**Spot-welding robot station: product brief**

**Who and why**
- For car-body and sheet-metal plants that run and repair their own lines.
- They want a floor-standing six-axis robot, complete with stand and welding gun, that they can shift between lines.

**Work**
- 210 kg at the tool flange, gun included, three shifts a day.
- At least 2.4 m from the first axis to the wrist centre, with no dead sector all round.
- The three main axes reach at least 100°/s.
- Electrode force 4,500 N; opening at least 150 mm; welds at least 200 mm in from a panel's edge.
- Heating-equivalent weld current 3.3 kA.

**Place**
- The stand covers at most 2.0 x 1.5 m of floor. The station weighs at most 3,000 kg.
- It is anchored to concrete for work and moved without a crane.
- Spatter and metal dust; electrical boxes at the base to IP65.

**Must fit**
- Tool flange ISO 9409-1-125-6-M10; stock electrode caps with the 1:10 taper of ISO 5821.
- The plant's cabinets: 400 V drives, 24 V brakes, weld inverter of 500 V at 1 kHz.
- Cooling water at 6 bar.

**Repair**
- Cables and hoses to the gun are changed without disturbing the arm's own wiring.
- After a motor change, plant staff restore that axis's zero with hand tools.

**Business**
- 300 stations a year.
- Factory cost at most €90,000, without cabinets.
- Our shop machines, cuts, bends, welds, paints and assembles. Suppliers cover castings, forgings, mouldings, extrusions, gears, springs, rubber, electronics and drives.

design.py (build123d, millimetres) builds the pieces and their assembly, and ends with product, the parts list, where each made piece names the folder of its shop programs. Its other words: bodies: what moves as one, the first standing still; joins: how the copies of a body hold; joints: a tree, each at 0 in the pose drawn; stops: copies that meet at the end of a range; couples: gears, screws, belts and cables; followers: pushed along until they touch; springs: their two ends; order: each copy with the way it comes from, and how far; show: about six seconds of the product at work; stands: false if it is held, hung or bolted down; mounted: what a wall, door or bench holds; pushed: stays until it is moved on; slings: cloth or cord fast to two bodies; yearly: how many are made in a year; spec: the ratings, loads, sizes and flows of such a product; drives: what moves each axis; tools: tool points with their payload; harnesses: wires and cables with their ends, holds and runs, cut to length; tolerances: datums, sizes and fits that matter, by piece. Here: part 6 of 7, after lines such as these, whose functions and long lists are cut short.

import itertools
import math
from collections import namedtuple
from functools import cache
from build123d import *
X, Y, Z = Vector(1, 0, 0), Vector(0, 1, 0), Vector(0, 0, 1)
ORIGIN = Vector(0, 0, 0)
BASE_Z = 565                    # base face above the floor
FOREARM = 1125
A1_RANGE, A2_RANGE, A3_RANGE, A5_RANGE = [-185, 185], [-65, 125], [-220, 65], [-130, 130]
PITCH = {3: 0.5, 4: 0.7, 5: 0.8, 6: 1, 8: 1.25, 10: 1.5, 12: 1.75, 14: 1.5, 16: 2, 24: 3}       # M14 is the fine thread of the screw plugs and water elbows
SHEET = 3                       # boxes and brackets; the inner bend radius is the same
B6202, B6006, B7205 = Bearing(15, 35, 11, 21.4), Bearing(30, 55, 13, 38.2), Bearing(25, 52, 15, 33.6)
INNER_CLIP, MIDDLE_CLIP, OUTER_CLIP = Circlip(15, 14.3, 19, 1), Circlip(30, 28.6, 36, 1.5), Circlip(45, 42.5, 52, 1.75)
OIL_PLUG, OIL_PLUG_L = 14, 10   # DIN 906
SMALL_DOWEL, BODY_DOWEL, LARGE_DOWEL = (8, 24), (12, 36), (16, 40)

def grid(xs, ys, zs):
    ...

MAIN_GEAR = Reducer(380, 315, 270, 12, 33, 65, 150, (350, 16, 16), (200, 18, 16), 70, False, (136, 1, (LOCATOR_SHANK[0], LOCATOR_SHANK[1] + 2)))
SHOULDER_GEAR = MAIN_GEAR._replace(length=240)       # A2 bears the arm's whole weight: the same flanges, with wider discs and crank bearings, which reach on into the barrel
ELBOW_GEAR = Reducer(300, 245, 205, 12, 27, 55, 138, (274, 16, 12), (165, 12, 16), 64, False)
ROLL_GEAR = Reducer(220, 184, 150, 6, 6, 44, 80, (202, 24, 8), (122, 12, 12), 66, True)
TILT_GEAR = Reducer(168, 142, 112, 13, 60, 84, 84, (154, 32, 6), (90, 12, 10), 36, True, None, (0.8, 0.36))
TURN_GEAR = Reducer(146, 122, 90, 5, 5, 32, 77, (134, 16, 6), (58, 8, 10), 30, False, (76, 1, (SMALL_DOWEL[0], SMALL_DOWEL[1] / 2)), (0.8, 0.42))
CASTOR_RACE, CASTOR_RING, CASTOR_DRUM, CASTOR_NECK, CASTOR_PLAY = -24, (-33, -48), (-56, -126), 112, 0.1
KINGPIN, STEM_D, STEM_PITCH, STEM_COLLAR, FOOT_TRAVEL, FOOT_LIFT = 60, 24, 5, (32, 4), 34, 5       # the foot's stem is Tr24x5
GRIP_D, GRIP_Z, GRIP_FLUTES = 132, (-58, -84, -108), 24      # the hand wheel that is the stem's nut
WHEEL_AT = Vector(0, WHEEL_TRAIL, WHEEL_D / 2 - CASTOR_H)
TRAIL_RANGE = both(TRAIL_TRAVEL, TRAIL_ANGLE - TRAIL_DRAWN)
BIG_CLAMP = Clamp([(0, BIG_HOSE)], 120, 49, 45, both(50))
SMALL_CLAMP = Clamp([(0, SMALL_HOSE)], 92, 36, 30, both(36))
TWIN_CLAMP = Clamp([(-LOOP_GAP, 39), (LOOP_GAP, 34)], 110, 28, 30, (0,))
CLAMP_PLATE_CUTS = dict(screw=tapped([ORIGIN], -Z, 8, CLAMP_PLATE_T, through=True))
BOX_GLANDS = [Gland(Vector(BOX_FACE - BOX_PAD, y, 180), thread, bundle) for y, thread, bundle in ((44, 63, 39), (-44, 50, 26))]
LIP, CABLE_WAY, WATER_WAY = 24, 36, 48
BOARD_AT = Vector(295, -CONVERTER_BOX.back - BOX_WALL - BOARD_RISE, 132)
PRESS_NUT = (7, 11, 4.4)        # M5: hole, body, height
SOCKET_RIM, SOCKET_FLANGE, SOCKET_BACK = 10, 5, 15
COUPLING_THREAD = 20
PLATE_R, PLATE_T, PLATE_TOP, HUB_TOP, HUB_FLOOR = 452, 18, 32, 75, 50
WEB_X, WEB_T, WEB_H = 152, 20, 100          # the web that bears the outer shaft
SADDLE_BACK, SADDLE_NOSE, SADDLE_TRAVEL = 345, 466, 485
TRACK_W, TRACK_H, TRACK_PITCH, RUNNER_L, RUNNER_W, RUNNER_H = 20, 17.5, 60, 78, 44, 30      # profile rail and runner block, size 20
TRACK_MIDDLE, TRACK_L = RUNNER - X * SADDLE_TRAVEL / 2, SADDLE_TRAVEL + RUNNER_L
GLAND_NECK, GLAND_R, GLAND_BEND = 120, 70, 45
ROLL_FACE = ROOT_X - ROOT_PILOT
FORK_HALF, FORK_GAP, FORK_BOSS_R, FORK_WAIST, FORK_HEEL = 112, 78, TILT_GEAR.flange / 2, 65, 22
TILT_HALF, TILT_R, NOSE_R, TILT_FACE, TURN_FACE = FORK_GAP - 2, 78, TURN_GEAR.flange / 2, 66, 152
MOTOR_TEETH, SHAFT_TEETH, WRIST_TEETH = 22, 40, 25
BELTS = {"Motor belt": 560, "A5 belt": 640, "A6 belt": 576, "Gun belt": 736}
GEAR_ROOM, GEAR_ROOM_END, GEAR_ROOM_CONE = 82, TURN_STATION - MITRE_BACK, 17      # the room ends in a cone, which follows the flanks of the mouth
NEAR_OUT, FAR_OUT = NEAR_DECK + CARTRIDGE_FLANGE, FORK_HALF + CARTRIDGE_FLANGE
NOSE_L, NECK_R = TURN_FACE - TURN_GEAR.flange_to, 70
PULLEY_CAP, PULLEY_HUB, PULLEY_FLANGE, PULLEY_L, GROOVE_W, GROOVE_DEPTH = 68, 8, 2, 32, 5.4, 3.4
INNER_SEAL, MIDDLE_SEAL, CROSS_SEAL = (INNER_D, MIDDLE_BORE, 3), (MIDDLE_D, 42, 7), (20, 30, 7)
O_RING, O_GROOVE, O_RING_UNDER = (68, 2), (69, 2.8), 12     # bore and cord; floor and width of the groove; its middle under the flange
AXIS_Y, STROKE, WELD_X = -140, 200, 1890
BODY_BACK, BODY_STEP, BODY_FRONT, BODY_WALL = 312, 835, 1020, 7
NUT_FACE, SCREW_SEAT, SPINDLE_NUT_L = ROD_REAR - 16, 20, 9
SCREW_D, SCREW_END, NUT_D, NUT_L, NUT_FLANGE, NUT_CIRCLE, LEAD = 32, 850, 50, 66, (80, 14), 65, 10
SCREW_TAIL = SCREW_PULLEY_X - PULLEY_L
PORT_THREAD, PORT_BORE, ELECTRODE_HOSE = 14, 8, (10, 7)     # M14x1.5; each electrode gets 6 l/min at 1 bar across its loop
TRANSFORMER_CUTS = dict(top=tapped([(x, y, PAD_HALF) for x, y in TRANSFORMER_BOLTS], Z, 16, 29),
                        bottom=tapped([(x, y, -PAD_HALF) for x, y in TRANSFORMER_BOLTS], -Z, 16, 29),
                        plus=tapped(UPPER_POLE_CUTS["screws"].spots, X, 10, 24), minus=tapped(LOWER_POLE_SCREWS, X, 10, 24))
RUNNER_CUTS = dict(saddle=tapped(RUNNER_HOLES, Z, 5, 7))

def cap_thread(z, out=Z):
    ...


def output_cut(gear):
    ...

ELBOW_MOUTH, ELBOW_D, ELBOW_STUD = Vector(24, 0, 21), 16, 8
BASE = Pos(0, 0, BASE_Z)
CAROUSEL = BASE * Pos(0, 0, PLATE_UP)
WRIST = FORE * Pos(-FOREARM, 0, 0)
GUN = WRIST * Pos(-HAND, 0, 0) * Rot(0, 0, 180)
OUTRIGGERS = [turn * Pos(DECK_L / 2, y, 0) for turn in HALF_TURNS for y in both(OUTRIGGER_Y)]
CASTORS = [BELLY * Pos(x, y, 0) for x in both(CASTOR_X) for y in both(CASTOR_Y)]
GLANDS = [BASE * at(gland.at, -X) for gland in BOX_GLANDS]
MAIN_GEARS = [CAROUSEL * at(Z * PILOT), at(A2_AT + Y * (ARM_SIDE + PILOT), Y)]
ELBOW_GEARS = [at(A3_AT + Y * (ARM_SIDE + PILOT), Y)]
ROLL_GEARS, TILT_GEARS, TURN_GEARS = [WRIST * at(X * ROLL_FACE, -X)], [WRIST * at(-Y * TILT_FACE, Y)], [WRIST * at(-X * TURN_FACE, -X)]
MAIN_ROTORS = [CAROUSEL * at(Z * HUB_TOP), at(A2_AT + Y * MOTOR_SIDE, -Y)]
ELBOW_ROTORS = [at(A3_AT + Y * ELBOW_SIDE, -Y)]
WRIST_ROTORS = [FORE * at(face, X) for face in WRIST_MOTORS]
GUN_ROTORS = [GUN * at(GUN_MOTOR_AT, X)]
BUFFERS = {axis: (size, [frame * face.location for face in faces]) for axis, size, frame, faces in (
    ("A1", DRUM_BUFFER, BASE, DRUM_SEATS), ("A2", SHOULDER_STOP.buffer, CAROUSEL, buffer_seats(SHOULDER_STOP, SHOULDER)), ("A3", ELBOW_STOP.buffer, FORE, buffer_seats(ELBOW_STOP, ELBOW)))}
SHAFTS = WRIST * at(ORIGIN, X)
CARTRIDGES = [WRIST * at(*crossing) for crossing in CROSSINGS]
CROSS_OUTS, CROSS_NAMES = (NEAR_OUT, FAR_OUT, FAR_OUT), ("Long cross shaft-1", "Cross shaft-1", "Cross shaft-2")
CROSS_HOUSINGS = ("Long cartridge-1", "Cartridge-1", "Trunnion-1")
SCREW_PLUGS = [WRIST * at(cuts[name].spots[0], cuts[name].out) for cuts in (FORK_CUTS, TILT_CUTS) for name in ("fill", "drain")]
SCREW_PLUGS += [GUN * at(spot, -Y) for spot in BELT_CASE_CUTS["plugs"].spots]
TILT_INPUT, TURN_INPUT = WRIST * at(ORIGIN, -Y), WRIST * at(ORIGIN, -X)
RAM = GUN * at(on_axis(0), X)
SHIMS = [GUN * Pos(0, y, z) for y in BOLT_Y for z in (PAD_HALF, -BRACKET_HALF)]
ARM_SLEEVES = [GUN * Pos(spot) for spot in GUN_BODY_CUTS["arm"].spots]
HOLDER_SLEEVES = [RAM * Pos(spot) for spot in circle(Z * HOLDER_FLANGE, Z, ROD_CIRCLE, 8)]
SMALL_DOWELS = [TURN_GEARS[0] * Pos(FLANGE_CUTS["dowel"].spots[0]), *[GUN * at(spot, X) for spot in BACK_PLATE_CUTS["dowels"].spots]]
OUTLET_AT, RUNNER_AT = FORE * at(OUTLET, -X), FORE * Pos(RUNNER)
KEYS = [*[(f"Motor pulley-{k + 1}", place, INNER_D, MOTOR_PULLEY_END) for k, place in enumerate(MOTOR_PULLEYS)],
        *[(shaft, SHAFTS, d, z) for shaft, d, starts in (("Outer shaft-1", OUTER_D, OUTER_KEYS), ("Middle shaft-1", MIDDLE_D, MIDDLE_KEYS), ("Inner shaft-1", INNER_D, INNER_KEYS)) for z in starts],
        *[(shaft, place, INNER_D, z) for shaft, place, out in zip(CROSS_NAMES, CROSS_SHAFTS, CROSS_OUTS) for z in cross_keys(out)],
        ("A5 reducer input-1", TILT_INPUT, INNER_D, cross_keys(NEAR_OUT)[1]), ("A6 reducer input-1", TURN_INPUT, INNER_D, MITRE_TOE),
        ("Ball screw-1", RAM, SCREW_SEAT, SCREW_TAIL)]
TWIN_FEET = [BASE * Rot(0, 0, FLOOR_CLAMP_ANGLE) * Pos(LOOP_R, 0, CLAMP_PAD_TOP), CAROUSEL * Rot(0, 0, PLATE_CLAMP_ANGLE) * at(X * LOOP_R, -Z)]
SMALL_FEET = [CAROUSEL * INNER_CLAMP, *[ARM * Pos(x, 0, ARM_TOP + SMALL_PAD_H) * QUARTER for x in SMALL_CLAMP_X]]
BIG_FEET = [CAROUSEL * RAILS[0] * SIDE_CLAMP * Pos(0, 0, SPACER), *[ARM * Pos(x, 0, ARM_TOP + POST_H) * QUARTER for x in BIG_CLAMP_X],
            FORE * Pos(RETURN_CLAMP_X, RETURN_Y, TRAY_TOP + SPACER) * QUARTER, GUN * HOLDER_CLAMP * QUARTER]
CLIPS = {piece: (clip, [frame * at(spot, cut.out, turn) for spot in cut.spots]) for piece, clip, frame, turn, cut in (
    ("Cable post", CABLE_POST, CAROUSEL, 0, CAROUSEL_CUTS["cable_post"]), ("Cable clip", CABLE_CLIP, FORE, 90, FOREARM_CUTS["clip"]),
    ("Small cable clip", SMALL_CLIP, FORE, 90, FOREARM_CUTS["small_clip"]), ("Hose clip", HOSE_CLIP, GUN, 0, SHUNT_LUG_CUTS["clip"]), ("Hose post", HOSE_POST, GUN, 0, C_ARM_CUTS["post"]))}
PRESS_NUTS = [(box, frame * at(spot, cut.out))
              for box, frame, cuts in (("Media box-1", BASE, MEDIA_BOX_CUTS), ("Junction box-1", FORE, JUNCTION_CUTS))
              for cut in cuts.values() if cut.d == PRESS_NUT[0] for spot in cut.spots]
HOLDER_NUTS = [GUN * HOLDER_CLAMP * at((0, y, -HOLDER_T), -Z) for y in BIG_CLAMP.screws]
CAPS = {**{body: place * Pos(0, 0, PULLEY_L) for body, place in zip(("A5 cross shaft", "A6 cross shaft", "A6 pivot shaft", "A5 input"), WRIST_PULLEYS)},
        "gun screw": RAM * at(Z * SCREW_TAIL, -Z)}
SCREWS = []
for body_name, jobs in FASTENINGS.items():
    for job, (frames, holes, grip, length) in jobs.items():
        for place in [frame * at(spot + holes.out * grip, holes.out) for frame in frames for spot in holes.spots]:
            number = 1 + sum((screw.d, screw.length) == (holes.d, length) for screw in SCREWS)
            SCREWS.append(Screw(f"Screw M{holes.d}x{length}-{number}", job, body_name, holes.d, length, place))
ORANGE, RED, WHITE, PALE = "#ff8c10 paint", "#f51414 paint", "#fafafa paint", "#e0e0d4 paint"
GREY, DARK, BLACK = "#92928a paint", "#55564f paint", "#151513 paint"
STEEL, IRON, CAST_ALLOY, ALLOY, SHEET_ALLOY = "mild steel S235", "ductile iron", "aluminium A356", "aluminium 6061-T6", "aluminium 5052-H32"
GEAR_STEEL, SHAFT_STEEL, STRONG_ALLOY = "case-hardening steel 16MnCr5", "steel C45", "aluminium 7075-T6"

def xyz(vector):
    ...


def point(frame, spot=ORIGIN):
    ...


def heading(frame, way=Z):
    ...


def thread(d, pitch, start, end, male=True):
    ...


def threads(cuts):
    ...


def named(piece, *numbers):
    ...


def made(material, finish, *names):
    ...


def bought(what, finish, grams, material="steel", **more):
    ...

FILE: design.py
def motor_pieces(name, what, kg, finish=DARK, brake="24 V brake"):
    parts = (("stator", finish, 0.62), ("rotor", "steel", 0.26), ("brake", "blackened steel", 0.1), ("resolver", "copper", 0.02))
    return {f"{name} {part}": bought(f"servo motor {what}, with {brake} and resolver", look, 1000 * kg * share) for part, look, share in parts}


def reducer_pieces(name, gear, what, kg, finish=ORANGE):
    parts = (("case", finish, 0.26), ("carrier", "steel", 0.5), ("input", "steel", 0.044), ("disc", "blackened steel", 0.08), ("bearing", "chrome", 0.017), ("seal", "black rubber", 0.002))
    pieces = {f"{name} {part}": bought(f"cycloidal reducer {what}", look, 1000 * kg * share) for part, look, share in parts}
    pieces[f"{name} carrier"]["threads"] = threads([output_cut(gear)])
    pieces[f"{name} seal"]["material"] = "rubber FKM"
    return pieces


def bearing_pieces(number, sizes, grams):
    return {f"Bearing {number} {ring}": bought(f"ball bearing {number} {sizes}", "steel", grams / 2) for ring in ("inner", "outer")}


CASTOR_NAME = f"levelling swivel castor 1500 kg, its foot on a self-locking lead screw Tr{STEM_D}x{STEM_PITCH}"
TRANSFORMER_NAME = "weld transformer 130 kVA 500 V 1 kHz with rectifier, thermal switch and water manifold"
TRACK_NAME = f"linear guide size 20, rail {TRACK_L} with runner block"
ROLLER_NAME = f"eccentric toothed tension roller HTD 8M, {WRIST_TEETH} teeth, on sealed ball bearings"
PIECES = {
    **made(STEEL, WHITE, "Side tube", "End tube", "Deck strip", "Deck", "Riser foot", "Riser side", "Riser end", "Riser top", "Outrigger leg", "Outrigger foot", "Outrigger strip", "Gusset"),
    **made(STEEL, "#5c6e58 paint", "Belly plate"),
    **made(STEEL, PALE, "Corner plate", "Fork rail", "Fork pocket", "Tray stay", "Hose holder"),
    **made(CAST_ALLOY, BLACK, "Connection box", "Converter box"),
    **made("rubber EPDM", "black rubber", "Connection gasket", "Converter gasket", "Passage gasket"),
    **made(STEEL, BLACK, "Connection lid", "Converter lid", "Media box", "Media lid", "Hose guard", "Track stop"),
    **made(STEEL, ORANGE, "Slot cover", "Gauge tab"),
    **made(STEEL, "blackened steel", "Pulley cap"),
    **made(IRON, GREY, "Base"),
    **made(IRON, ORANGE, "Carousel", "Tilting body"),
    **made(CAST_ALLOY, ORANGE, "Upper arm", "Forearm", "Fork", "Belt cover"),
    **made(CAST_ALLOY, RED, "Gun body", "Belt case", "C arm"),
    **made(SHEET_ALLOY, ORANGE, "Hub cover", "Window cover"),
    **made(SHEET_ALLOY, DARK, "Retractor hood"),
    **made(SHEET_ALLOY, BLACK, "Retractor tray", "Retractor mouth"),
    **made(SHEET_ALLOY, PALE, "Junction box", "Junction lid"),
    **made(SHEET_ALLOY, RED, "Belt case lid"),
    **made(ALLOY, BLACK, "Wrist housing"),
    **made(ALLOY, RED, "Rod guide", "Electrode holder", "Shunt lug"),
    **made(ALLOY, "#f51414 anodised", "Push rod"),
    **made(ALLOY, "aluminium", "Nut ring"),
    **made(STEEL, RED, "Shunt plate", "Bus clamp plate"),
    **made(STRONG_ALLOY, RED, "Back plate", "Cheek"),
    **made("stainless steel 304", "steel", "Cheek shim"),
    **made(SHAFT_STEEL, "steel", "Outer shaft", "Middle shaft", "Inner shaft", "Cross shaft", "Long cross shaft", "Cartridge", "Long cartridge", "Trunnion", "Centring ring"),
    **made(SHAFT_STEEL, "blackened steel", "Motor pulley", "Outer pulley", "Middle pulley", "Wrist pulley", "Screw pulley"),
    **made(GEAR_STEEL, "steel", "Input pinion", "Mitre gear", "Tube mitre gear"),
    **made("alloy steel 42CrMo4", ORANGE, "Tool flange"),
    **made("alloy steel 42CrMo4", "blackened steel", "Stop shoe", "Stop pin"),
    **made("spring steel", "blackened steel", "Return spring"),
    **made("acetal (POM)", "dark grey plastic", "Outlet ring", "Hose saddle", "Spring block"),
    **made("acetal (POM)", "black plastic", "Hose cap"),
    **made(ALLOY, "dark grey anodised", "Spring rod"),
    **made("phenolic laminate", "#5a2a18 plastic", "Insulator", "Arm insulator"),
    **made("copper", RED, "Upper pole", "Upper bus bar", "Shunt link", "Lower pole", "Bus spacer", "Lower bus bar"),
    **made("copper", RED, "Moving shank", "Fixed shank", "Moving adapter", "Fixed adapter"),
    **made("copper", "copper", "Long cooling tube", "Short cooling tube"),
    **made("phosphor bronze", "bronze", "Guide pin"),
    **made("FR4", "green", "Converter board"),
    **made(STEEL, PALE, "Connecting plate"),
    # The windings give 1.3, 2, 1.75 and 1.05 N m an ampere. Those of A2 and A3 reach 390 V at 3200 and 3700 rpm; from there the drives weaken their field.
    **motor_pieces("Main motor", "400 V 13 kW, 48 N m and 37 A at standstill, 5000 rpm at most", 52),
    **motor_pieces("Shoulder motor", "400 V 16 kW, 24 kW for 3 s at 4200 rpm, 75 N m and 37 A at standstill, 4800 rpm at most", 72, brake="24 V brake of 80 N m"),
    **motor_pieces("Elbow motor", "400 V 8.5 kW, 11 kW for 3 s at 4000 rpm, 37 N m and 21 A at standstill, 4500 rpm at most", 42),
    **motor_pieces("Wrist motor", "400 V 3.5 kW, 11 N m and 10.5 A at standstill, 6000 rpm at most", 13),
    **motor_pieces("A6 motor", "400 V 3.5 kW, 11 N m and 10.5 A at standstill, 6000 rpm at most, socket splined 15x0.6x23", 13),
    **motor_pieces("Gun motor", "400 V 2 kW, 12 N m and 5 A at standstill, 2000 rpm", 24, RED),
    # The reducers come sealed and greased; their own plugs are left off
    **reducer_pieces("Main reducer", MAIN_GEAR, "250:1, for 17500 N m at most", 82),
    **reducer_pieces("Shoulder reducer", SHOULDER_GEAR, "250:1, long, for 17500 N m at most, rated 15500 N m at 5 rpm and 11200 N m at 15 rpm for 6000 h", 128),
    **reducer_pieces("Elbow reducer", ELBOW_GEAR, "240:1, for 9300 N m at most", 42),
    **reducer_pieces("A4 reducer", ROLL_GEAR, "115:1, hollow, for 3000 N m at most and a tilting moment of 3400 N m", 14.5, BLACK),
    **reducer_pieces("A5 reducer", TILT_GEAR, "121:1, for 2500 N m at most and a tilting moment of 3100 N m", 8.5),
    **reducer_pieces("A6 reducer", TURN_GEAR, "99:1, for 1230 N m at most and a tilting moment of 2400 N m, on roller bearings", 6.5),
    **bearing_pieces(6202, "2RS C3 15x35x11", 45), **bearing_pieces(6006, "2RS C3 30x55x13", 115), **bearing_pieces(7205, "25x52x15, angular contact", 130),
    **bearing_pieces(6909, "2RS C3 45x68x12", 130), **bearing_pieces(6820, "2RS C3 100x125x13", 310),
    "Track": bought(TRACK_NAME, "steel", 950), "Runner block": bought(TRACK_NAME, "steel", 300, threads=threads(RUNNER_CUTS.values())),
    # The tubes are packed with grease between their needle bearings.
    "Needle bearing": bought("needle bearing HK3016 30x37x16", "steel", 32),
    "Inner needle bearing": bought("needle bearing HK1516 15x21x16", "steel", 15),
    **{f"{name} shaft seal": bought("radial shaft seal {}x{}x{}".format(*sizes), "black rubber", sizes[1] * sizes[2] / 30, "rubber FKM")
       for name, sizes in (("Inner", INNER_SEAL), ("Middle", MIDDLE_SEAL), ("Cross", CROSS_SEAL))},
    **{f"{name} circlip": bought(f"circlip DIN 471 {clip.shaft}x{clip.thick}", "blackened steel", clip.shaft * clip.thick / 12, "spring steel", flexible=True)
       for name, clip in (("Inner", INNER_CLIP), ("Middle", MIDDLE_CLIP), ("Outer", OUTER_CLIP))},
    "O-ring": {"bought": "ORING {}x{}".format(*O_RING), "material": "rubber FKM"},
    "Screw plug": bought("taper screw plug DIN 906 M14x1.5", "zinc steel", 9, threads=[thread(OIL_PLUG, PITCH[OIL_PLUG], ORIGIN, -Z * OIL_PLUG_L)]),
    "Tension roller hub": bought(ROLLER_NAME, "zinc steel", 150), "Tension roller": bought(ROLLER_NAME, "steel", 380),
    "Rod bush": bought("wrapped PTFE bush 105x110x60", "bronze", 380, "bronze"),
    **{name: bought(f"toothed belt HTD {length}-8M-20", "black rubber", length / 9, "rubber CR") for name, length in BELTS.items()},
    "Key": bought("parallel key DIN 6885 A 5x5x18", "steel", 3),
    "Pinion key": bought("parallel key DIN 6885 A 8x7x40", "steel", 17),
    "Base pin": bought("hardened and ground locating dowel pin DIN 6321 B 20", "steel", 62), "Diamond pin": bought("hardened and ground locating dowel pin DIN 6321 C 20", "steel", 48),
    "Flange pin": {"bought": "ISO2338 10x24"}, "Ceramic dowel": bought("zirconia dowel pin {}x{}".format(*LARGE_DOWEL), "white plastic", 48, "ceramic"),
    **{f"{name} dowel": {"bought": "ISO2338 {}x{}".format(*sizes)} for name, sizes in (("Small", SMALL_DOWEL), ("Body", BODY_DOWEL))},
    **{f"{axis} buffer": bought("polyurethane buffer {}x{}x{}, 92 Shore A, on a steel plate".format(*size), "#ff8c10 plastic", math.prod(size) / 600, "rubber PU") for axis, (size, _) in BUFFERS.items()},
    **{f"{name} washer": bought("hardened washer 17x30x3, 300 HV", "blackened steel", 11) for name in ("Hub", "Arm")}, "Holder nut": {"bought": "ISO4032 M8"},
    "Press-in nut": bought("press-in nut M5 with a knurled shank, for sheet 3", "zinc steel", 3, threads=[thread(5, 0.8, ORIGIN, -Z * (SHEET + PRESS_NUT[2]), False)]),
    "Castor plate": bought(CASTOR_NAME, WHITE, 1200, "aluminium"), "Castor frame": bought(CASTOR_NAME, WHITE, 2200, "aluminium"),
    "Castor wheel": bought(CASTOR_NAME, "black plastic", 300, "PA6"), "Castor hand wheel": bought(CASTOR_NAME, "black plastic", 600, "PA6"),
    "Castor foot": bought(CASTOR_NAME, BLACK, 1200, "aluminium"),
    "Earth lock washer": bought("serrated lock washer DIN 6798 A 8.4", "zinc steel", 0.8),
    "Hose grommet": bought(f"cable grommet {WATER_WAY}", "black rubber", 6, "rubber"),
    **{f"{name} cable gland": bought(f"cable gland M{gland.thread} IP68 with sealing ring and slit multiple insert", "black plastic", 1.5 * gland.thread, "PA6", threads=[thread(gland.thread, 1.5, ORIGIN, -Z * 16)])
       for name, gland in zip(("Motor", "Weld"), BOX_GLANDS)},
    **{piece: bought(f"lined ring clip {clip.bore} on a stud M6, {clip.height} high", "blackened steel", 0.6 * (clip.height + clip.bore), threads=[thread(6, 1, ORIGIN, -Z * 9)])
       for piece, (clip, _) in CLIPS.items()},
    "Motor socket": bought("heavy-duty panel socket IP65, 690 V, 12 poles 70 A for 6 to 16 mm2 (1 to 12) and 24 poles 16 A for 0.5 to 2.5 mm2 (13 to 36), "
                           "with flange gasket and locking lever; terminals tightened from the mating side", "zinc steel", 600, "aluminium"),
    "Weld socket": bought("heavy-duty panel socket IP65, 3 poles 690 V 150 A and 10 poles 16 A, with flange gasket and locking lever; terminals tightened from the mating side", "zinc steel", 650, "aluminium"),
    "Data socket": bought("heavy-duty panel socket IP65, screened, 6 poles, 24 V, with flange gasket", PALE, 500, "aluminium"),
    "Water coupling": bought("bulkhead water coupling for hose 14", "chrome", 110, "brass", threads=[thread(COUPLING_THREAD, 1.5, ORIGIN, -Z * 14)]),
    "Coupling nut": bought("lock nut M20x1.5", "chrome", 15, "brass", threads=[thread(COUPLING_THREAD, 1.5, ORIGIN, Z * 6, False)]),
    "Large gland": bought(f"conduit gland M63 for hose 80, long neck, bent {GLAND_BEND} degrees", BLACK, 1100, "aluminium", threads=[thread(63, 1.5, ORIGIN, -Z * 14)]),
    "Small gland": bought("conduit gland M50 for hose 48", "black plastic", 100, "PA6", threads=[thread(50, 1.5, ORIGIN, -Z * 14)]),
    "Large gland nut": bought("lock nut M63x1.5", "chrome", 60, "brass", threads=[thread(63, 1.5, ORIGIN, Z * 6, False)]),
    "Small gland nut": bought("lock nut M50x1.5", "chrome", 45, "brass", threads=[thread(50, 1.5, ORIGIN, Z * 6, False)]),
    "Large clamp half": bought("hose clamp half DIN 3015, 80", "black plastic", 110, "PA6"),
    "Small clamp half": bought("hose clamp half DIN 3015, 48", "black plastic", 50, "PA6"),
    "Twin clamp half": bought("twin cable clamp half DIN 3015", "black plastic", 50, "PA6"),
    "Clamp spacer": bought("spacer sleeve 9x20x40", "zinc steel", 78),
    "Clamp plate": bought("tapped plate M8 for a twin clamp DIN 3015", "zinc steel", 200, threads=threads(CLAMP_PLATE_CUTS.values())),
    "Ball screw": bought("ball screw 32x10", "steel", 3600, threads=[thread(B7205.bore, 1.5, Z * (BODY_BACK - 14), Z * (BODY_BACK + 2)), *threads([cap_thread(SCREW_TAIL, -Z)])]),
    "Ball nut": bought("ball screw 32x10", "steel", 900),
    "Spindle nut": bought("bearing lock nut KMK5 M25x1.5 with locking insert", "steel", 30, threads=[thread(B7205.bore, 1.5, ORIGIN, Z * SPINDLE_NUT_L, False)]),
    "Electrode cap": bought("electrode cap CuCrZr 25, taper 1:10", "copper", 85, "copper"),
    "Rod wiper": bought("metal-cased rod wiper 105x115x8 with a scraper lip", "black rubber", 40, "rubber FKM"),
    "Arm sleeve": bought("flanged insulating sleeve for M16, glass epoxy G11", "#5a2a18 plastic", 9, "phenolic laminate"),
    "Holder sleeve": bought("flanged insulating sleeve for M6, glass epoxy G11", "#5a2a18 plastic", 1, "phenolic laminate"),
    "Water elbow": bought("all-metal push-in swivel elbow M14x1.5 with sealing ring, for hose 10", "brass", 42, "brass", threads=[thread(PORT_THREAD, PITCH[PORT_THREAD], ORIGIN, -Z * ELBOW_STUD)]),
    "Shunt": bought("braided copper shunt strap 1000 mm2 with pressed, silvered ends, in an open-weave sleeve", "#f51414 fabric", 6200, "copper braid"),
    "Transformer": bought(TRANSFORMER_NAME, RED, 44000, "aluminium", threads=threads(TRANSFORMER_CUTS.values())),
    "Water manifold": bought(TRANSFORMER_NAME, RED, 2200, "aluminium"),
    **{f"Screw M{screw.d}x{screw.length}": {"bought": f"ISO4762 M{screw.d}x{screw.length}", "finish": "blackened steel"} for screw in SCREWS},
    "Screw M24x70": bought("socket cap screw M24x70 10.9", "blackened steel", 400, threads=[thread(24, 3, ORIGIN, -Z * 70)]),
}
PIECES["A5 reducer input"]["threads"] = threads([cap_thread(TILT_FACE - NEAR_OUT - PULLEY_L, -Z)])


def stator(name, k=1):
    return [f"{name} motor {part}-{k}" for part in ("stator", "brake", "resolver")]


def motor(name, k=1):
    return stator(name, k) + [f"{name} motor rotor-{k}"]


def gear_case(name, k=1):
    return [f"{name} reducer case-{k}", f"{name} reducer seal-{k}", *named(f"{name} reducer bearing", 2 * k - 1, 2 * k)]


def gear_output(name, k=1):
    return [f"{name} reducer carrier-{k}", *named(f"{name} reducer disc", 2 * k - 1, 2 * k)]


def reducer(name, k=1):
    return gear_case(name, k) + gear_output(name, k) + [f"{name} reducer input-{k}"]


def bearing(number, k=1):
    return [f"Bearing {number} {ring}-{k}" for ring in ("inner", "outer")]


def keys(shaft):
    return [f"Key-{k + 1}" for k, key in enumerate(KEYS) if key[0] == shaft]


def keyed(shaft):
    return [shaft, *keys(shaft)]


def cross_shaft(k):
    return [*keyed(CROSS_NAMES[k - 1]), f"Mitre gear-{k}", f"Wrist pulley-{k}", *named("Bearing 6202 inner", 2 * k - 1, 2 * k)]


def press_nuts(box):
    return {f"Press-in nut-{k}": place for k, (host, place) in enumerate(PRESS_NUTS, 1) if host == box}


def ones(*pieces):
    return [f"{piece}-1" for piece in pieces]


def twos(*pieces):
    return [name for piece in pieces for name in named(piece, 1, 2)]


def every(piece, places):
    return named(piece, *range(1, len(places) + 1))


A2_SCREWS = MAIN_GEAR.output_screws[1]
HUB_WASHERS = named("Hub washer", *range(1, A2_SCREWS + ELBOW_GEAR.output_screws[1] + 1))
BODIES = {
    "frame": ["Base-1"],
    "carousel": [*ones("Carousel", "Slot cover", "Hose cap", "Cable post", "Clamp plate"), *named("Fork rail", 1, 2), *named("Fork pocket", 1, 2, 3, 4), *gear_output("Main"), *gear_case("Shoulder"),
                 *stator("Main"), *stator("Shoulder"), *named("Twin clamp half", 3, 4), *named("Small clamp half", 1, 2), *named("Large clamp half", 1, 2),
                 *twos("Clamp spacer", "A2 buffer"), "Diamond pin-2"],
    "trailing stop": ones("Stop shoe", "Stop pin"),
    "upper arm": ["Upper arm-1", *named("Hub cover", 1, 2), *HUB_WASHERS, *gear_output("Shoulder"), *gear_output("Elbow"),
                  *named("Small clamp half", 3, 4, 5, 6), *named("Large clamp half", 3, 4, 5, 6), "Diamond pin-3"],
    "forearm": [*ones("Forearm", "Window cover", "Wrist housing", "Bearing 6909 outer", "Retractor tray", "Retractor hood", "Retractor mouth", "Outlet ring", "Track", "Spring rod",
                      "Tray stay", "Hose guard", "Junction box", "Connecting plate", "Junction lid", "Large gland", "Small gland", "Large gland nut", "Small gland nut"),
                *gear_case("Elbow"), *gear_case("A4"), *stator("Elbow"), *stator("Wrist"), *stator("Wrist", 2), *stator("A6"), *twos("A3 buffer"),
                *named("Motor belt", 1, 2), *named("Gauge tab", 1, 2), *named("Track stop", 1, 2), *ones("Cable clip", "Small cable clip"), *named("Large clamp half", 7, 8), *named("Clamp spacer", 3, 4)],
    "fork": [*ones("Fork", "A5 belt", "A6 belt", "Bearing 6006 outer", "Bearing 6820 outer", "Long cartridge", "Cartridge", "Middle shaft seal"), *gear_output("A4"), *gear_case("A5"),
             *twos("Belt cover", "O-ring", "Cross shaft seal", "Screw plug", "Tension roller hub", "Tension roller"), *named("Bearing 6202 outer", 1, 2, 3, 4, 7)],
    "tilting body": [*ones("Tilting body", "Trunnion", "Bearing 6820 inner"), *gear_output("A5"), *gear_case("A6"), *named("Bearing 6202 outer", 5, 6),
                     "O-ring-3", "Cross shaft seal-3", *named("Screw plug", 3, 4)],
    "gun": [*ones("Tool flange", "Centring ring", "Flange pin", "Back plate", "Hose holder", "Gun body", "Belt case", "Belt case lid", "Gun belt", "Rod guide", "Guide pin",
                  "Fixed shank", "Short cooling tube", "Shunt", "Upper pole", "Upper bus bar", "Lower pole", "Bus spacer", "Lower bus bar", "Bus clamp plate", "C arm", "Transformer", "Water manifold"),
            *gear_output("A6"), *stator("Gun"), *named("Cheek", 1, 2), *every("Cheek shim", SHIMS), *named("Rod bush", 1, 2), *named("Bearing 7205 outer", 1, 2), *named("Large clamp half", 9, 10),
            *ones("Fixed adapter", "Arm insulator", "Rod wiper", "Hose post"), *every("Arm sleeve", ARM_SLEEVES), *every("Arm washer", ARM_SLEEVES), *twos("Ceramic dowel", "Holder nut"),
            "Electrode cap-2", "Shunt plate-2", *named("Water elbow", 3, 4), *named("Body dowel", 1, 2, 3, 4), *every("Small dowel", SMALL_DOWELS), *named("Screw plug", 5, 6)],
    "ram": [*ones("Push rod", "Ball nut", "Insulator", "Electrode holder", "Moving shank", "Long cooling tube", "Electrode cap", "Nut ring", "Moving adapter", "Shunt lug", "Shunt link", "Hose clip"),
            *every("Holder sleeve", HOLDER_SLEEVES), *named("Water elbow", 1, 2), *named("Shunt plate", 1, 3)],
    "saddle": ones("Runner block", "Hose saddle", "Spring block", "Return spring"),
    "A1 rotor": ones("Main motor rotor", "Input pinion", "Pinion key", "Main reducer input"),
    "A2 rotor": ["Shoulder motor rotor-1", "Input pinion-2", "Pinion key-2", "Shoulder reducer input-1"],
    "A3 rotor": ["Elbow motor rotor-1", "Input pinion-3", "Pinion key-3", "Elbow reducer input-1"],
    "A4 rotor": ["Wrist motor rotor-1", *keyed("Motor pulley-1")],
    "A4 shaft": [*keyed("Outer shaft-1"), *ones("Outer circlip", "Outer pulley", "Bearing 6909 inner", "A4 reducer input"), *named("Needle bearing", 1, 2, 3)],
    "A5 rotor": ["Wrist motor rotor-2", *keyed("Motor pulley-2")],
    "A5 shaft": [*keyed("Middle shaft-1"), *ones("Inner shaft seal", "Middle pulley", "Bearing 6006 inner", "Tube mitre gear"), *named("Inner needle bearing", 1, 2, 3),
                 *named("Middle circlip", 1, 2, 3)],
    "A5 cross shaft": cross_shaft(1),
    "A5 input": [*keyed("A5 reducer input-1"), "Wrist pulley-4"],
    "A6 shaft": [*keyed("Inner shaft-1"), "A6 motor rotor-1", "Inner circlip-1", "Mitre gear-4", "Bearing 6202 inner-7"],
    "A6 cross shaft": cross_shaft(2),
    "A6 pivot shaft": cross_shaft(3),
    "A6 input": [*keyed("A6 reducer input-1"), "Mitre gear-5"],
    "gun rotor": ["Gun motor rotor-1", *keyed("Motor pulley-3")],
    "gun screw": [*keyed("Ball screw-1"), "Screw pulley-1", "Spindle nut-1", *named("Bearing 7205 inner", 1, 2)],
}
CASTOR_NUMBERS, CASTOR_PARTS = range(1, len(CASTORS) + 1), ("frame", "wheel", "hand wheel", "foot")
BODIES.update({f"castor {part} {k}": [f"Castor {part}-{k}"] for k in CASTOR_NUMBERS for part in CASTOR_PARTS})
BODIES["forearm"] += press_nuts("Junction box-1")
for number, body_name in enumerate(CAPS, 1):
    BODIES[body_name].append(f"Pulley cap-{number}")
for screw in SCREWS:
    BODIES[screw.body].append(screw.name)


def joined(kind, host, *others):
    return [[other, host, kind] for other in others]


JOINS = [
    # MAG fillet welds
    *[join for k in (1, 2) for join in (
        *joined("weld", f"Side tube-{k}", *named("End tube", 1, 2), f"Deck strip-{k}"), *joined("weld", "Deck-1", f"Deck strip-{k}"),
        *joined("weld", f"End tube-{k}", *named("Outrigger strip", 2 * k - 1, 2 * k)),
        *joined("weld", f"Riser side-{k}", *named("Riser end", 1, 2), "Riser foot-1", "Riser top-1"), *joined("weld", f"Riser end-{k}", "Riser foot-1", "Riser top-1"),
        *joined("weld", f"Fork rail-{k}", *named("Fork pocket", 2 * k - 1, 2 * k)))],
    *joined("weld", "Deck-1", "Riser foot-1"), *joined("weld", "Belly plate-1", *named("Corner plate", 1, 2, 3, 4)),
    *[join for k in (1, 2, 3, 4) for join in (*joined("weld", f"Outrigger leg-{k}", f"Outrigger foot-{k}", f"Gusset-{k}"), *joined("weld", f"Outrigger foot-{k}", f"Gusset-{k}"))],
    # Keyed hubs and inner rings are pressed on the bench, against a shoulder or a circlip.
    *joined("press", "Riser top-1", *ones("Base pin", "Diamond pin")),
    *[[f"Press-in nut-{k}", box, "press"] for k, (box, _) in enumerate(PRESS_NUTS, 1)],
    *joined("press", "Outer shaft-1", *ones("Outer pulley", "Bearing 6909 inner"), *named("Needle bearing", 1, 2, 3)),
    *joined("press", "Middle shaft-1", *ones("Bearing 6006 inner", "Tube mitre gear", "Inner shaft seal"), *named("Inner needle bearing", 1, 2, 3)),
    *joined("press", "Inner shaft-1", "Mitre gear-4", "Bearing 6202 inner-7"),
    *joined("clamp", "Inner shaft-1", "Inner circlip-1"), *joined("clamp", "Middle shaft-1", *named("Middle circlip", 1, 2, 3)), *joined("clamp", "Outer shaft-1", "Outer circlip-1"),
    *[join for k, (shaft, housing) in enumerate(zip(CROSS_NAMES, CROSS_HOUSINGS), 1) for join in (
        *joined("press", shaft, *cross_shaft(k)[3:]), *joined("press", housing, f"Cross shaft seal-{k}", f"O-ring-{k}"), *joined("glue", housing, *named("Bearing 6202 outer", 2 * k - 1, 2 * k)))],
    *joined("press", "A4 reducer carrier-1", "Middle shaft seal-1"), *joined("press", "Trunnion-1", "Bearing 6820 inner-1"),

    *joined("press", "A5 reducer input-1", "Wrist pulley-4"), *joined("press", "A6 reducer input-1", "Mitre gear-5"), *joined("press", "Tool flange-1", "Flange pin-1"),
    *joined("press", "Ball screw-1", "Screw pulley-1", *named("Bearing 7205 inner", 1, 2)), *joined("press", "Gun body-1", *named("Bearing 7205 outer", 1, 2)),
    *joined("press", "Rod guide-1", "Guide pin-1", "Rod wiper-1", *named("Rod bush", 1, 2)),
    *joined("press", "Moving shank-1", "Electrode cap-1", "Moving adapter-1"), *joined("press", "Fixed shank-1", "Electrode cap-2", "Fixed adapter-1"),
    # Retaining compound; pinions and motor pulleys are keyed as well.
    *[join for k, rotor in enumerate(("Main motor rotor-1", "Shoulder motor rotor-1", "Elbow motor rotor-1"), 1) for join in joined("glue", f"Input pinion-{k}", rotor)],
    *[join for k, rotor in enumerate(("Wrist motor rotor-1", "Wrist motor rotor-2", "Gun motor rotor-1"), 1) for join in joined("glue", f"Motor pulley-{k}", rotor)],
    *joined("glue", "Forearm-1", "Bearing 6909 outer-1"), *joined("glue", "A4 reducer carrier-1", "Bearing 6006 outer-1"),
    *joined("glue", "Fork-1", "Bearing 6202 outer-7", "Bearing 6820 outer-1"),
    *joined("glue", "Moving adapter-1", "Long cooling tube-1"), *joined("glue", "Fixed adapter-1", "Short cooling tube-1"),
    # Dowels
    *joined("press", "Main reducer carrier-1", "Diamond pin-2"), *joined("press", "Shoulder reducer carrier-1", "Diamond pin-3"),
    *[join for k in (1, 2) for join in joined("press", f"Cheek-{k}", *named("Body dowel", 2 * k - 1, 2 * k))],
    *joined("press", "A6 reducer carrier-1", "Small dowel-1"), *joined("press", "Back plate-1", *named("Small dowel", 2, 3, 4, 5)), *joined("glue", "C arm-1", *twos("Ceramic dowel")),
]


def hinge(name, on, moves, frame, way=Z, span=None, **more):
    return {"name": name, "type": "hinge", "on": on, "moves": moves, "at": point(frame), "axis": heading(frame, way), **({"range": span} if span else {}), **more}


def spindle(name, on, frame, z):
    return hinge(name, on, name, frame * Pos(0, 0, z))


def castor_joints(k, place):
    frame, wheel, grip, foot = [f"castor {part} {k}" for part in CASTOR_PARTS]
    return [hinge(f"castor swivel {k}", "frame", frame, place * Pos(0, 0, CASTOR_RING[0])), hinge(wheel, frame, wheel, place * Pos(WHEEL_AT), X), spindle(grip, frame, place, GRIP_Z[1]),
            {"name": foot, "type": "slide", "on": frame, "moves": foot, "at": point(place, Z * GRIP_Z[2]), "axis": [0, 0, -1], "range": [0, FOOT_TRAVEL],
             "holds_by": [f"Castor frame-{k}", f"Castor foot-{k}"]}]


PAID_OUT = {"hose travel": SADDLE_TRAVEL}   # the wrist itself draws out as much hose as it needs
GUN_CLEAR = {"A3": -12, "A6": 90}           # at full tilt the gun passes the base with the forearm raised, and the wrist with its narrow side
FLOOR_CLEAR = {"A3": -A2_RANGE[1]}          # the upper arm swings right down with the forearm level
JOINTS = [
    hinge("A1", "frame", "carousel", MAIN_GEARS[0], Z, A1_RANGE),
    hinge("A2", "carousel", "upper arm", MAIN_GEARS[1], -Z, A2_RANGE, after=FLOOR_CLEAR),
    hinge("A3", "upper arm", "forearm", ELBOW_GEARS[0], -Z, A3_RANGE),
    hinge("A4", "forearm", "fork", ROLL_GEARS[0], Z, [-350, 350], after=PAID_OUT),
    hinge("A5", "fork", "tilting body", WRIST, -Y, A5_RANGE, after={**PAID_OUT, **GUN_CLEAR}),
    hinge("A6", "tilting body", "gun", TURN_GEARS[0], Z, [-350, 350], after=PAID_OUT),
    {"name": "gun stroke", "type": "slide", "on": "gun", "moves": "ram", "at": point(RAM, Z * BODY_FRONT), "axis": heading(RAM, -Z), "range": [0, STROKE]},
    {"name": "hose travel", "type": "slide", "on": "forearm", "moves": "saddle", "at": point(RUNNER_AT, Z * TRACK_H / 2), "axis": [-1, 0, 0], "range": [0, SADDLE_TRAVEL]},
    hinge("trailing stop", "carousel", "trailing stop", CAROUSEL * Pos(0, 0, PLATE_T / 2), Z, list(TRAIL_RANGE)),
    spindle("A1 rotor", "carousel", MAIN_ROTORS[0], 30), spindle("A2 rotor", "carousel", MAIN_ROTORS[1], 30), spindle("A3 rotor", "forearm", ELBOW_ROTORS[0], 30),
    spindle("A4 shaft", "forearm", SHAFTS, FOREARM + WEB_X), spindle("A4 rotor", "forearm", WRIST_ROTORS[0], 30),
    spindle("A5 input", "tilting body", TILT_INPUT, FORK_HALF), spindle("A5 cross shaft", "fork", CARTRIDGES[0], FORK_GAP),
    spindle("A5 shaft", "fork", SHAFTS, ROLL_FACE), spindle("A5 rotor", "forearm", WRIST_ROTORS[1], 30),
    spindle("A6 input", "tilting body", TURN_INPUT, NOSE_L), spindle("A6 pivot shaft", "tilting body", CARTRIDGES[2], FORK_GAP),
    spindle("A6 cross shaft", "fork", CARTRIDGES[1], FORK_GAP), spindle("A6 shaft", "fork", SHAFTS, GEAR_ROOM_END),
    spindle("gun screw", "gun", RAM, BODY_BACK + B7205.width), spindle("gun rotor", "gun", GUN_ROTORS[0], 30),
    *[joint for k, place in zip(CASTOR_NUMBERS, CASTORS) for joint in castor_joints(k, place)],
]


def reduction(follows, drive, ratio, name, k=1):
    return {"follows": follows, "drive": drive, "ratio": ratio, "between": [f"{name} reducer input-{k}", f"{name} reducer carrier-{k}"], "unit": True}


def belted(follows, drive, follower, driver, band):
    return {"follows": follows, "drive": drive, "between": [follower, driver], "belt": band}


def mitred(follows, drive, follower, driver, ratio=-1):
    return {"follows": follows, "drive": drive, "ratio": ratio, "between": [follower, driver]}


COUPLES = [
    reduction("A1 rotor", "A1", -250, "Main"), reduction("A2 rotor", "A2", -250, "Shoulder"), reduction("A3 rotor", "A3", 240, "Elbow"),
    reduction("A4 shaft", "A4", 115, "A4"), belted("A4 rotor", "A4 shaft", "Motor pulley-1", "Outer pulley-1", "Motor belt-1"),
    reduction("A5 input", "A5", -121, "A5"), belted("A5 cross shaft", "A5 input", "Wrist pulley-1", "Wrist pulley-4", "A5 belt-1"),
    mitred("A5 shaft", "A5 cross shaft", "Tube mitre gear-1", "Mitre gear-1"), belted("A5 rotor", "A5 shaft", "Motor pulley-2", "Middle pulley-1", "Motor belt-2"),
    reduction("A6 input", "A6", -99, "A6"), mitred("A6 pivot shaft", "A6 input", "Mitre gear-3", "Mitre gear-5"),
    belted("A6 cross shaft", "A6 pivot shaft", "Wrist pulley-2", "Wrist pulley-3", "A6 belt-1"), mitred("A6 shaft", "A6 cross shaft", "Mitre gear-4", "Mitre gear-2", 1),
    {"follows": "gun screw", "drive": "gun stroke", "ratio": 360 / LEAD, "between": ["Ball screw-1", "Ball nut-1"], "unit": True},
    belted("gun rotor", "gun screw", "Motor pulley-3", "Screw pulley-1", "Gun belt-1"),
    *[{"follows": f"castor hand wheel {k}", "drive": f"castor foot {k}", "ratio": 360 / STEM_PITCH, "between": [f"Castor hand wheel-{k}", f"Castor foot-{k}"], "unit": True} for k in CASTOR_NUMBERS],
]


def drive(joint, name, k, rated, peak, speed, **more):
    return {"joint": joint, "by": [f"{name} motor stator-{k}", f"{name} motor rotor-{k}"], "rated": rated, "peak": peak, "speed": speed, "brake": True, **more}


# Rated is what the motor holds at standstill through gearing of 85%; peak is what the reducer and its screws bear.
# A1 has its reducer's rating at 15 rpm, and A2, which is never free of load, has its own at a mean of 5 rpm; their motors hold more.
# The controller limits each acceleration by the gun's load data, so that the peaks hold.
# A6's motor turns with A5 as well as with A4
DRIVES = [drive("A1", "Main", 1, 7000, 17500, 120), drive("A2", "Shoulder", 1, 15500, 17500, 115), drive("A3", "Elbow", 1, 7500, 9300, 110),
          drive("A4", "Wrist", 1, 1950, 3000, 172), drive("A5", "Wrist", 2, 2050, 2500, 163, **{"with": "A4"}),
          drive("A6", "A6", 1, 920, 1230, 220, **{"with": "A4"}), drive("gun stroke", "Gun", 1, 4500, 6500, 300)]


def put(what, way=None, travel=0, **more):
    return {"put": [what] if isinstance(what, str) else what, **({"from": xyz(way), "travel": travel} if travel else {}), **more}


def screwed(job, deeper=0):
    chosen = [screw for screw in SCREWS if screw.job == job]
    return put([screw.name for screw in chosen], heading(chosen[0].place), chosen[0].length + 5 + deeper)


def key_in(shaft, k=0, then=None):
    side = Vector(heading(next(key[1] for key in KEYS if key[0] == shaft), X))
    return put(keys(shaft)[k], path=[xyz(side * 8), xyz(then or side * 120)])


def with_nuts(box, opening=None):
    """A box and its nuts; in a side box they come through the opening and round its lips."""
    steps = [put(box)]
    for nut, place in press_nuts(box).items():
        detour = [[0, 0, math.copysign(40, BASE_Z + BOARD_AT.Z - place.position.Z)], xyz(opening * 130)] if opening is not None else []
        steps.append(put(nut, path=[heading(place, -Z * 12), *detour]))
    return steps


def group(name, *steps):
    return {"group": name, "steps": list(steps)}


def capped(*bodies):
    return [step for body in bodies for step in (put(f"Pulley cap-{list(CAPS).index(body) + 1}", heading(CAPS[body]), 70), screwed(f"{body} cap"))]


def clamp_steps(piece, numbers, way, job):
    return [put(named(piece, *[2 * k - 1 for k in numbers]), way, 60), put(named(piece, *[2 * k for k in numbers]), way, 60), screwed(job)]


def cartridge_groups(k, out):
    shaft, housing = CROSS_NAMES[k - 1], CROSS_HOUSINGS[k - 1]
    return [group(f"cross shaft {k}", put(shaft), put(bearing(6202, 2 * k - 1), -out, 50), key_in(shaft), put(f"Mitre gear-{k}", -out, 40)),
            group(f"cartridge {k}", put(housing), put(f"O-ring-{k}", -out, 110), put(f"Cross shaft seal-{k}", out, 30), put(f"@cross shaft {k}", -out, 160),
                  put(bearing(6202, 2 * k), out, 60), key_in(shaft, 1), put(f"Wrist pulley-{k}", out, 40))]


def buffered(axis, way):
    return [step for k in (1, 2) for step in (put(f"{axis} buffer-{k}", way, 120), screwed(f"{axis} buffer {k}", BUFFERS[axis][0].length))]


def plugged(*numbers):
    return [put(f"Screw plug-{k}", heading(SCREW_PLUGS[k - 1]), 20) for k in numbers]


def motor_group(axis, unit, shaft, out):
    key = put(shaft.replace("Input pinion", "Pinion key"), X, 20) if "pinion" in shaft else key_in(shaft)
    return [group(f"{axis} shaft end", put(shaft), key), group(f"{axis} motor", put(unit), put(f"@{axis} shaft end", -out, 70))]


# The ways of the two twin clamps through the window in the drum
TO_PLATE, TO_FLOOR = [[0, 0, -290], [105, 105, 0], [45, 153, 0], [220, 0, 0]], [[0, 0, 75], [69, 201, 0], [220, 0, 0]]
HOSE_CLAMPS = [clamp_steps("Small clamp half", [1], Z, "inner clamp"), clamp_steps("Small clamp half", [2, 3], Y, "small clamps"),
               clamp_steps("Large clamp half", [1], Z, "side clamp"), clamp_steps("Large clamp half", [2, 3], Y, "big clamps"),
               clamp_steps("Large clamp half", [4], Z, "return clamp"), clamp_steps("Large clamp half", [5], heading(BIG_FEET[4]), "holder clamp")]
ORDER = [
    *[group(f"outrigger {k}", put(f"Outrigger foot-{k}"), put(f"Outrigger leg-{k}", Z, 50), put(f"Gusset-{k}", Z, 280)) for k in (1, 2, 3, 4)],
    group("belly", put("Belly plate-1"), put(named("Corner plate", 1, 2, 3, 4), Z, 50)),
    group("pedestal", put("Side tube-1"), put(named("End tube", 1, 2), Y, 50), put("Side tube-2", Y, 50),
          put(every("Outrigger strip", OUTRIGGERS), Z, 80),
          put(named("Deck strip", 1, 2), Z, 50), put("Deck-1", Z, 50), put("Riser foot-1", Z, 50), put(named("Riser side", 1, 2), Z, 50),
          put(named("Riser end", 1, 2), Z, 200), put("Riser top-1", Z, 50), put("@belly", -Z, 250), screwed("belly plate"),
          *[put([f"Castor {part}-{k}" for part in ("plate", *CASTOR_PARTS)], -Z, 220) for k in CASTOR_NUMBERS], screwed("castors", 150),
          *[step for k, place in enumerate(OUTRIGGERS, 1) for step in (put(f"@outrigger {k}", heading(place, X), 120), screwed(f"outrigger {k}", 20))]),
    put("@pedestal"), put(ones("Base pin", "Diamond pin"), Z, 50), put("Base-1", Z, 60), screwed("base", 340), put("Twin clamp half-1", Z, 60), *buffered("A1", Z),
    group("media box", *with_nuts("Media box-1", Y), put("Hose grommet-1", Y, 130), put(named("Water coupling", 1, 2), X, 40), put(named("Coupling nut", 1, 2), path=[[-40, 0, 0], [0, 100, 0]])),
    group("boxes", put("Connection box-1"), put(ones("Motor cable gland", "Weld cable gland"), -X, 120), put(["Large gland nut-2", "Small gland nut-2"], path=[[30, 0, 0], [0, 0, 200]]),
          put("Passage gasket-1", -Y, 30), put("Converter box-1", -Y, 30), screwed("converter box", 110),
          put("@media box", Y, 30), screwed("media box")),
    put(reducer("Main"), Z, 150), screwed("A1 case"),
    *[group(f"rail {k}", put(f"Fork rail-{k}"), put(named("Fork pocket", 2 * k - 1, 2 * k), -Z, 50)) for k in (1, 2)],
    group("carousel", put("Carousel-1"), put("Stop shoe-1", Z, 40), put("Stop pin-1", -Z, 40), screwed("stop pin", 20),
          put("@rail 1", Z, 200), put("@rail 2", Z, 200), screwed("rails")),
    put("Diamond pin-2", Z, 50), put("@carousel", Z, 150), screwed("A1 output"),
    *motor_group("A1", motor("Main"), "Input pinion-1", Z), put("@A1 motor", Z, 850), screwed("A1 motor"),
    put(reducer("Shoulder"), Y, 290), screwed("A2 case"), *buffered("A2", Y),
    put("Diamond pin-3", Y, 50), put("Upper arm-1", Y, 100), put(HUB_WASHERS[:A2_SCREWS], Y, 60), screwed("A2 output"),
    *motor_group("A2", motor("Shoulder"), "Input pinion-2", -Y), put("@A2 motor", -Y, 300), screwed("A2 motor"),

    *cartridge_groups(1, -Y), *cartridge_groups(2, Y), *cartridge_groups(3, Y),
    group("outer shaft", put("Outer shaft-1"), put("Needle bearing-2", -X, 480), put("Needle bearing-1", -X, 30), put("Needle bearing-3", X, 30), key_in("Outer shaft-1"),
          put("Outer circlip-1", X, 60), put(bearing(6909), X, 60), key_in("Outer shaft-1", 1), put("Outer pulley-1", X, 50)),
    group("middle shaft", put("Middle shaft-1"), put("Inner needle bearing-2", -X, 570), put("Inner needle bearing-1", -X, 30), put("Inner needle bearing-3", X, 30),
          put("Inner shaft seal-1", -X, 20), put("Middle circlip-1", -X, 70), put(bearing(6006), -X, 70), key_in("Middle shaft-1"), put("Tube mitre gear-1", -X, 60)),
    group("inner shaft", put("Inner shaft-1"), put("Inner circlip-1", -X, 50), key_in("Inner shaft-1"), put("Mitre gear-4", -X, 50), put(bearing(6202, 7), -X, 30)),
    group("fork", put("Fork-1"), *plugged(1, 2)), group("tilting body", put("Tilting body-1"), *plugged(3, 4)),
    group("trunnion", put("@cartridge 3"), put(bearing(6820), -Y, 100)),
    group("A6 reducer", put(reducer("A6")), key_in("A6 reducer input-1"), put("Mitre gear-5", X, 40), put("Small dowel-1", -X, 20)),
    group("wrist", put("Wrist housing-1"), put(reducer("A4"), -X, 100), screwed("A4 case", 10), put("Middle shaft seal-1", -X, 40), put("@middle shaft", -X, 1120),
          put("@inner shaft", -X, 1220), put("@fork", -X, 200), screwed("A4 output"), put("@cartridge 1", -Y, 150), screwed("near cartridge"),
          put("@cartridge 2", Y, 110), screwed("far cartridge"), put("@tilting body", -X, 200), put(reducer("A5"), -Y, 90), screwed("A5 case", 10), screwed("A5 output", 15),
          key_in("A5 reducer input-1", 0, -Y * 40), put("Wrist pulley-4", -Y, 50), put("@trunnion", Y, 110), screwed("trunnion"),
          put("@A6 reducer", -X, 120), screwed("A6 case"), put("Tool flange-1", -X, 30), screwed("A6 output"), put("A5 belt-1", -Y, 40), put("A6 belt-1", Y, 40),
          *capped(*list(CAPS)[:4]), put(ones("Tension roller hub", "Tension roller"), -Y, 60), screwed("near roller"),
          put(["Tension roller hub-2", "Tension roller-2"], Y, 60), screwed("far roller")),
    *motor_group("A3", motor("Elbow"), "Input pinion-3", -Y),
    *motor_group("A4", motor("Wrist"), "Motor pulley-1", X), *motor_group("A5", motor("Wrist", 2), "Motor pulley-2", X),
    # The motor belts go in through the opening for the A6 motor. They are led onto their pulleys, and their tension is measured, through the window in the side.
    group("forearm", put("Forearm-1"), put("@outer shaft", X, 1100), put("@wrist", -X, 1020),
          *[put(screwed("wrist")["put"][k:k + 4], path=[[-105, 0, 0], [0, 0, up]]) for k, up in ((0, 120), (4, -120))],
          put("Belt cover-1", -Y, 70), screwed("near cover"), put("Belt cover-2", Y, 70), screwed("far cover"),
          put("Gauge tab-1", Y, 20), screwed("near tab"), put("Gauge tab-2", -Y, 20), screwed("far tab"),
          put("Motor belt-1", in_place="threaded"), put("@A4 motor", X, 150), screwed("A4 motor"),
          put("Middle circlip-2", X, 140), key_in("Middle shaft-1", 1, X * 140), put("Middle pulley-1", X, 140), put("Middle circlip-3", X, 140),
          put("Motor belt-2", in_place="threaded"), put("@A5 motor", X, 150), screwed("A5 motor"), put(motor("A6"), X, 320), screwed("A6 motor"),
          put("Window cover-1", Y, 70), screwed("window cover"),
          put(reducer("Elbow"), Y, 100), screwed("A3 case"), *buffered("A3", Y), put("@A3 motor", -Y, 250), screwed("A3 motor")),
    put("@forearm", -Y, 100), put(HUB_WASHERS[A2_SCREWS:], Y, 60), screwed("A3 output"), put(named("Hub cover", 1, 2), Y, 30), screwed("hub covers"),

    group("junction box", *with_nuts("Junction box-1"), put("Connecting plate-1", path=[[0, -20, 4], [12, 0, 0], [0, 0, 150]]), put(ones("Large gland", "Small gland"), Y, 30),
          put("Large gland nut-1", path=[[0, -30, 0], [40, 0, 0], [0, 0, 150]]), put("Small gland nut-1", path=[[0, -30, 0], [0, 0, 150]])),
    put("@junction box", Z, 150), screwed("junction box"), put("Tray stay-1", Z, 200), screwed("stay side"),
    put("Retractor tray-1", Z, 50), screwed("tray"), screwed("stay top"), put("Hose guard-1", Z, 180), screwed("guard"),
    group("mouth", put("Retractor mouth-1"), put("Outlet ring-1", X, 120), screwed("outlet")), put("@mouth", Z, 50), screwed("mouth"),
    put("Track-1", Z, 30), screwed("track"), put("Runner block-1", X, 90), put(named("Track stop", 1, 2), Z, 40), screwed("track stops"),
    put("Hose saddle-1", Z, 50), screwed("saddle"),
    put("Spring rod-1", X, 80), screwed("spring rod"), put("Return spring-1", X, 820), put("Spring block-1", X, 60), screwed("pusher"),
    put(named("Clamp spacer", 1, 2, 3, 4), Z, 30), put("Cable post-1", Z, 300), put(ones("Cable clip", "Small cable clip"), Y, 30),

    group("bracket", put("Back plate-1"), put(named("Cheek", 1, 2), -X, 30), screwed("cheeks"), put(named("Small dowel", 2, 3, 4, 5), X, 70), put("Hose holder-1", X, 30), screwed("hose holder")),
    put(ones("Centring ring", "Flange pin"), -X, 30), put("@bracket", -X, 50), screwed("tool"), *[steps[0] for steps in HOSE_CLAMPS],
    group("rod guide", put("Rod guide-1"), put("Rod bush-1", X, 70), put("Rod bush-2", -X, 80), put("Rod wiper-1", -X, 20)),
    group("ram", put("Push rod-1"), put("Nut ring-1", X, 20), screwed("nut ring"), put(ones("Ball screw", "Ball nut"), X, 120), screwed("ball nut"),
          put("@rod guide", -X, 585), put("Guide pin-1", Z, 30)),
    *motor_group("gun", motor("Gun"), "Motor pulley-3", -X),
    group("actuator", put("Gun body-1"), put("@ram", -X, 960), screwed("rod guide"), put(bearing(7205, 2), X, 120), put(bearing(7205), X, 120), put("Spindle nut-1", X, 100),
          put("Belt case-1", X, 100), screwed("belt case"), key_in("Ball screw-1", 0, X * 100), put("Screw pulley-1", X, 100), put("@gun motor", -X, 48), screwed("gun motor"),
          put("Gun belt-1", X, 100), *capped("gun screw"), put("Belt case lid-1", X, 30), screwed("belt case lid"),
          *plugged(5, 6), put("Insulator-1", -X, 20), put("Electrode holder-1", -X, 20), put(every("Holder sleeve", HOLDER_SLEEVES), -X, 260), screwed("electrode holder", 230),
          put("Moving adapter-1", -X, 20), screwed("moving adapter", 120), put("Long cooling tube-1", -X, 70), put("Moving shank-1", -X, 220), put("Electrode cap-1", -X, 30),
          put("Water elbow-1", -Y, 30), put("Water elbow-2", -Y, 30), put("Shunt lug-1", Z, 30), screwed("shunt lug"), put("Hose clip-1", -Y, 30)),
    put("@actuator", Y, 250), put(twos("Cheek shim"), Y, 60), put(twos("Body dowel"), Z, 50), put(named("Body dowel", 3, 4), -Z, 50), screwed("body top"), screwed("body bottom"),
    put(ones("Transformer", "Water manifold"), -Y, 200), put(named("Cheek shim", 3, 4), -X, 260), screwed("transformer top"), screwed("transformer bottom"),
    group("C-arm", put("C arm-1"), put("Fixed adapter-1", X, 20), screwed("fixed adapter", 70), put("Short cooling tube-1", X, 70), put("Fixed shank-1", X, 80), put("Electrode cap-2", X, 30),
          put(named("Water elbow", 3, 4), Z, 30), put("Arm insulator-1", Z, 50)),
    put("@C-arm", -Z, 120), put(every("Arm sleeve", ARM_SLEEVES), Z, 50), put(every("Arm washer", ARM_SLEEVES), Z, 20), screwed("C-arm"), put(twos("Ceramic dowel"), Z, 60),
    put("Hose post-1", Z, 30), put("Lower pole-1", -Z, 130), screwed("lower pole", 15), put("Bus spacer-1", -Z, 90), put("Lower bus bar-1", -Z, 170), screwed("lower bus", 15),
    put("Bus clamp plate-1", -Z, 30), screwed("lower bus arm"),
    group("shunt", put("Upper bus bar-1"), put("Upper pole-1", -Y, 30), screwed("upper bus"), put("Shunt-1", Z, 80), put("Shunt plate-2", Z, 80), screwed("shunt fixed")),
    put("@shunt", Z, 120), screwed("upper pole"), screwed("fixed terminal"), screwed("moving terminal"),
    put("Shunt link-1", Z, 100), put("Shunt plate-3", Z, 80), screwed("shunt link"), put("Shunt plate-1", Z, 80), screwed("shunt moving"),

    # The loops of A1 go in, and come out again, through the window in the drum and the slot in the carousel. Then the clamps are closed over them.
    *[put(name, path=TO_PLATE) for name in ("Twin clamp half-3", "Twin clamp half-4", "Clamp plate-1")], screwed("plate clamp"),
    put("Twin clamp half-2", path=TO_FLOOR), put(screwed("floor clamp")["put"], path=TO_FLOOR),
    # The cables are fed through the open glands as the box goes on, and drawn out through its windows. The sockets are wired outside,
    # and the slack slides back into the drum as they go in. Then the glands are tightened; the lid comes last.
    put("@boxes", path=[[0, 0, 10], [300, 0, 0]]), put(screwed("connection box")["put"], path=[[0, 0, 270], [300, 0, 0]]),
    put("Earth lock washer-1", Z, 240), screwed("earth", 220),
    put(ones("Motor socket", "Weld socket"), X, 45), screwed("sockets"),
    *[step for steps in HOSE_CLAMPS for step in steps[1:]],
    *[put(f"Holder nut-{k}", path=[heading(place, Z * 18), [30, 0, 0]]) for k, place in enumerate(HOLDER_NUTS, 1)], put("Junction lid-1", -Y, 760), screwed("junction lid"),
    put("Slot cover-1", Z, 30), screwed("slot cover"), put("Hose cap-1", Z, 60), screwed("hose cap"), put("Retractor hood-1", Z, 200), screwed("hood"),
    put("Converter board-1", -Y, 130), screwed("board", 110), put("Data socket-1", X, 45), screwed("data socket"),
    put("Converter gasket-1", -Y, 30), put("Converter lid-1", -Y, 30), screwed("converter lid"),
    *[put(name, path=[[0, 0, 10], [300, 0, 0]]) for name in ones("Connection gasket", "Connection lid")], screwed("connection lid"), put("Media lid-1", Y, 30), screwed("media lid"),
]


# ================================================================ wiring
def way(frame, *spots):
    return [point(frame, spot) for spot in spots]


def breakout(frame, spot, along):
    return {"at": point(frame, spot), "along": heading(frame, Vector(along).normalized())}


def held(by, frame, spot, along):
    return {"by": by, **breakout(frame, spot, along)}


def tied(on, spot, along):
    return {"tie": on, **breakout(GUN, spot, along)}


def clamped(size, k, bore=0):
    clamp, feet = {"Large": (BIG_CLAMP, BIG_FEET), "Small": (SMALL_CLAMP, SMALL_FEET), "Twin": (TWIN_CLAMP, TWIN_FEET)}[size]
    return held(f"{size} clamp half-{2 * k - 1}", feet[k - 1], (clamp.bores[bore][0], 0, clamp.half), Y)


def clipped(piece, k=1):
    clip, places = CLIPS[piece]
    return held(f"{piece}-{k}", places[k - 1], Z * clip.height, X)


def end(on, by, frame, spot, out, **more):
    return {"on": on, "by": by, "at": point(frame, spot), "out": heading(frame, out), **more}


def socket_back(name, socket, *fields, up=0):
    """The poles are numbered column by column, one field after the other."""
    middle = socket.at + Vector(-SOCKET_BACK, 0, up)
    pins = [pin + Z * field.up for field in fields for pin in grid([0], *[[field.pitch * (k - (count - 1) / 2) for k in range(count)] for count in (field.columns, field.rows)])]
    return end(name, "ferrule", BASE, middle, -X, pins={str(k): point(BASE, middle + pin) for k, pin in enumerate(pins, 1)})


def box_gland(name, k):
    return {**held(f"{name} cable gland-1", GLANDS[k], Z * 20, Z), "after": screwed("sockets")["put"][0]}
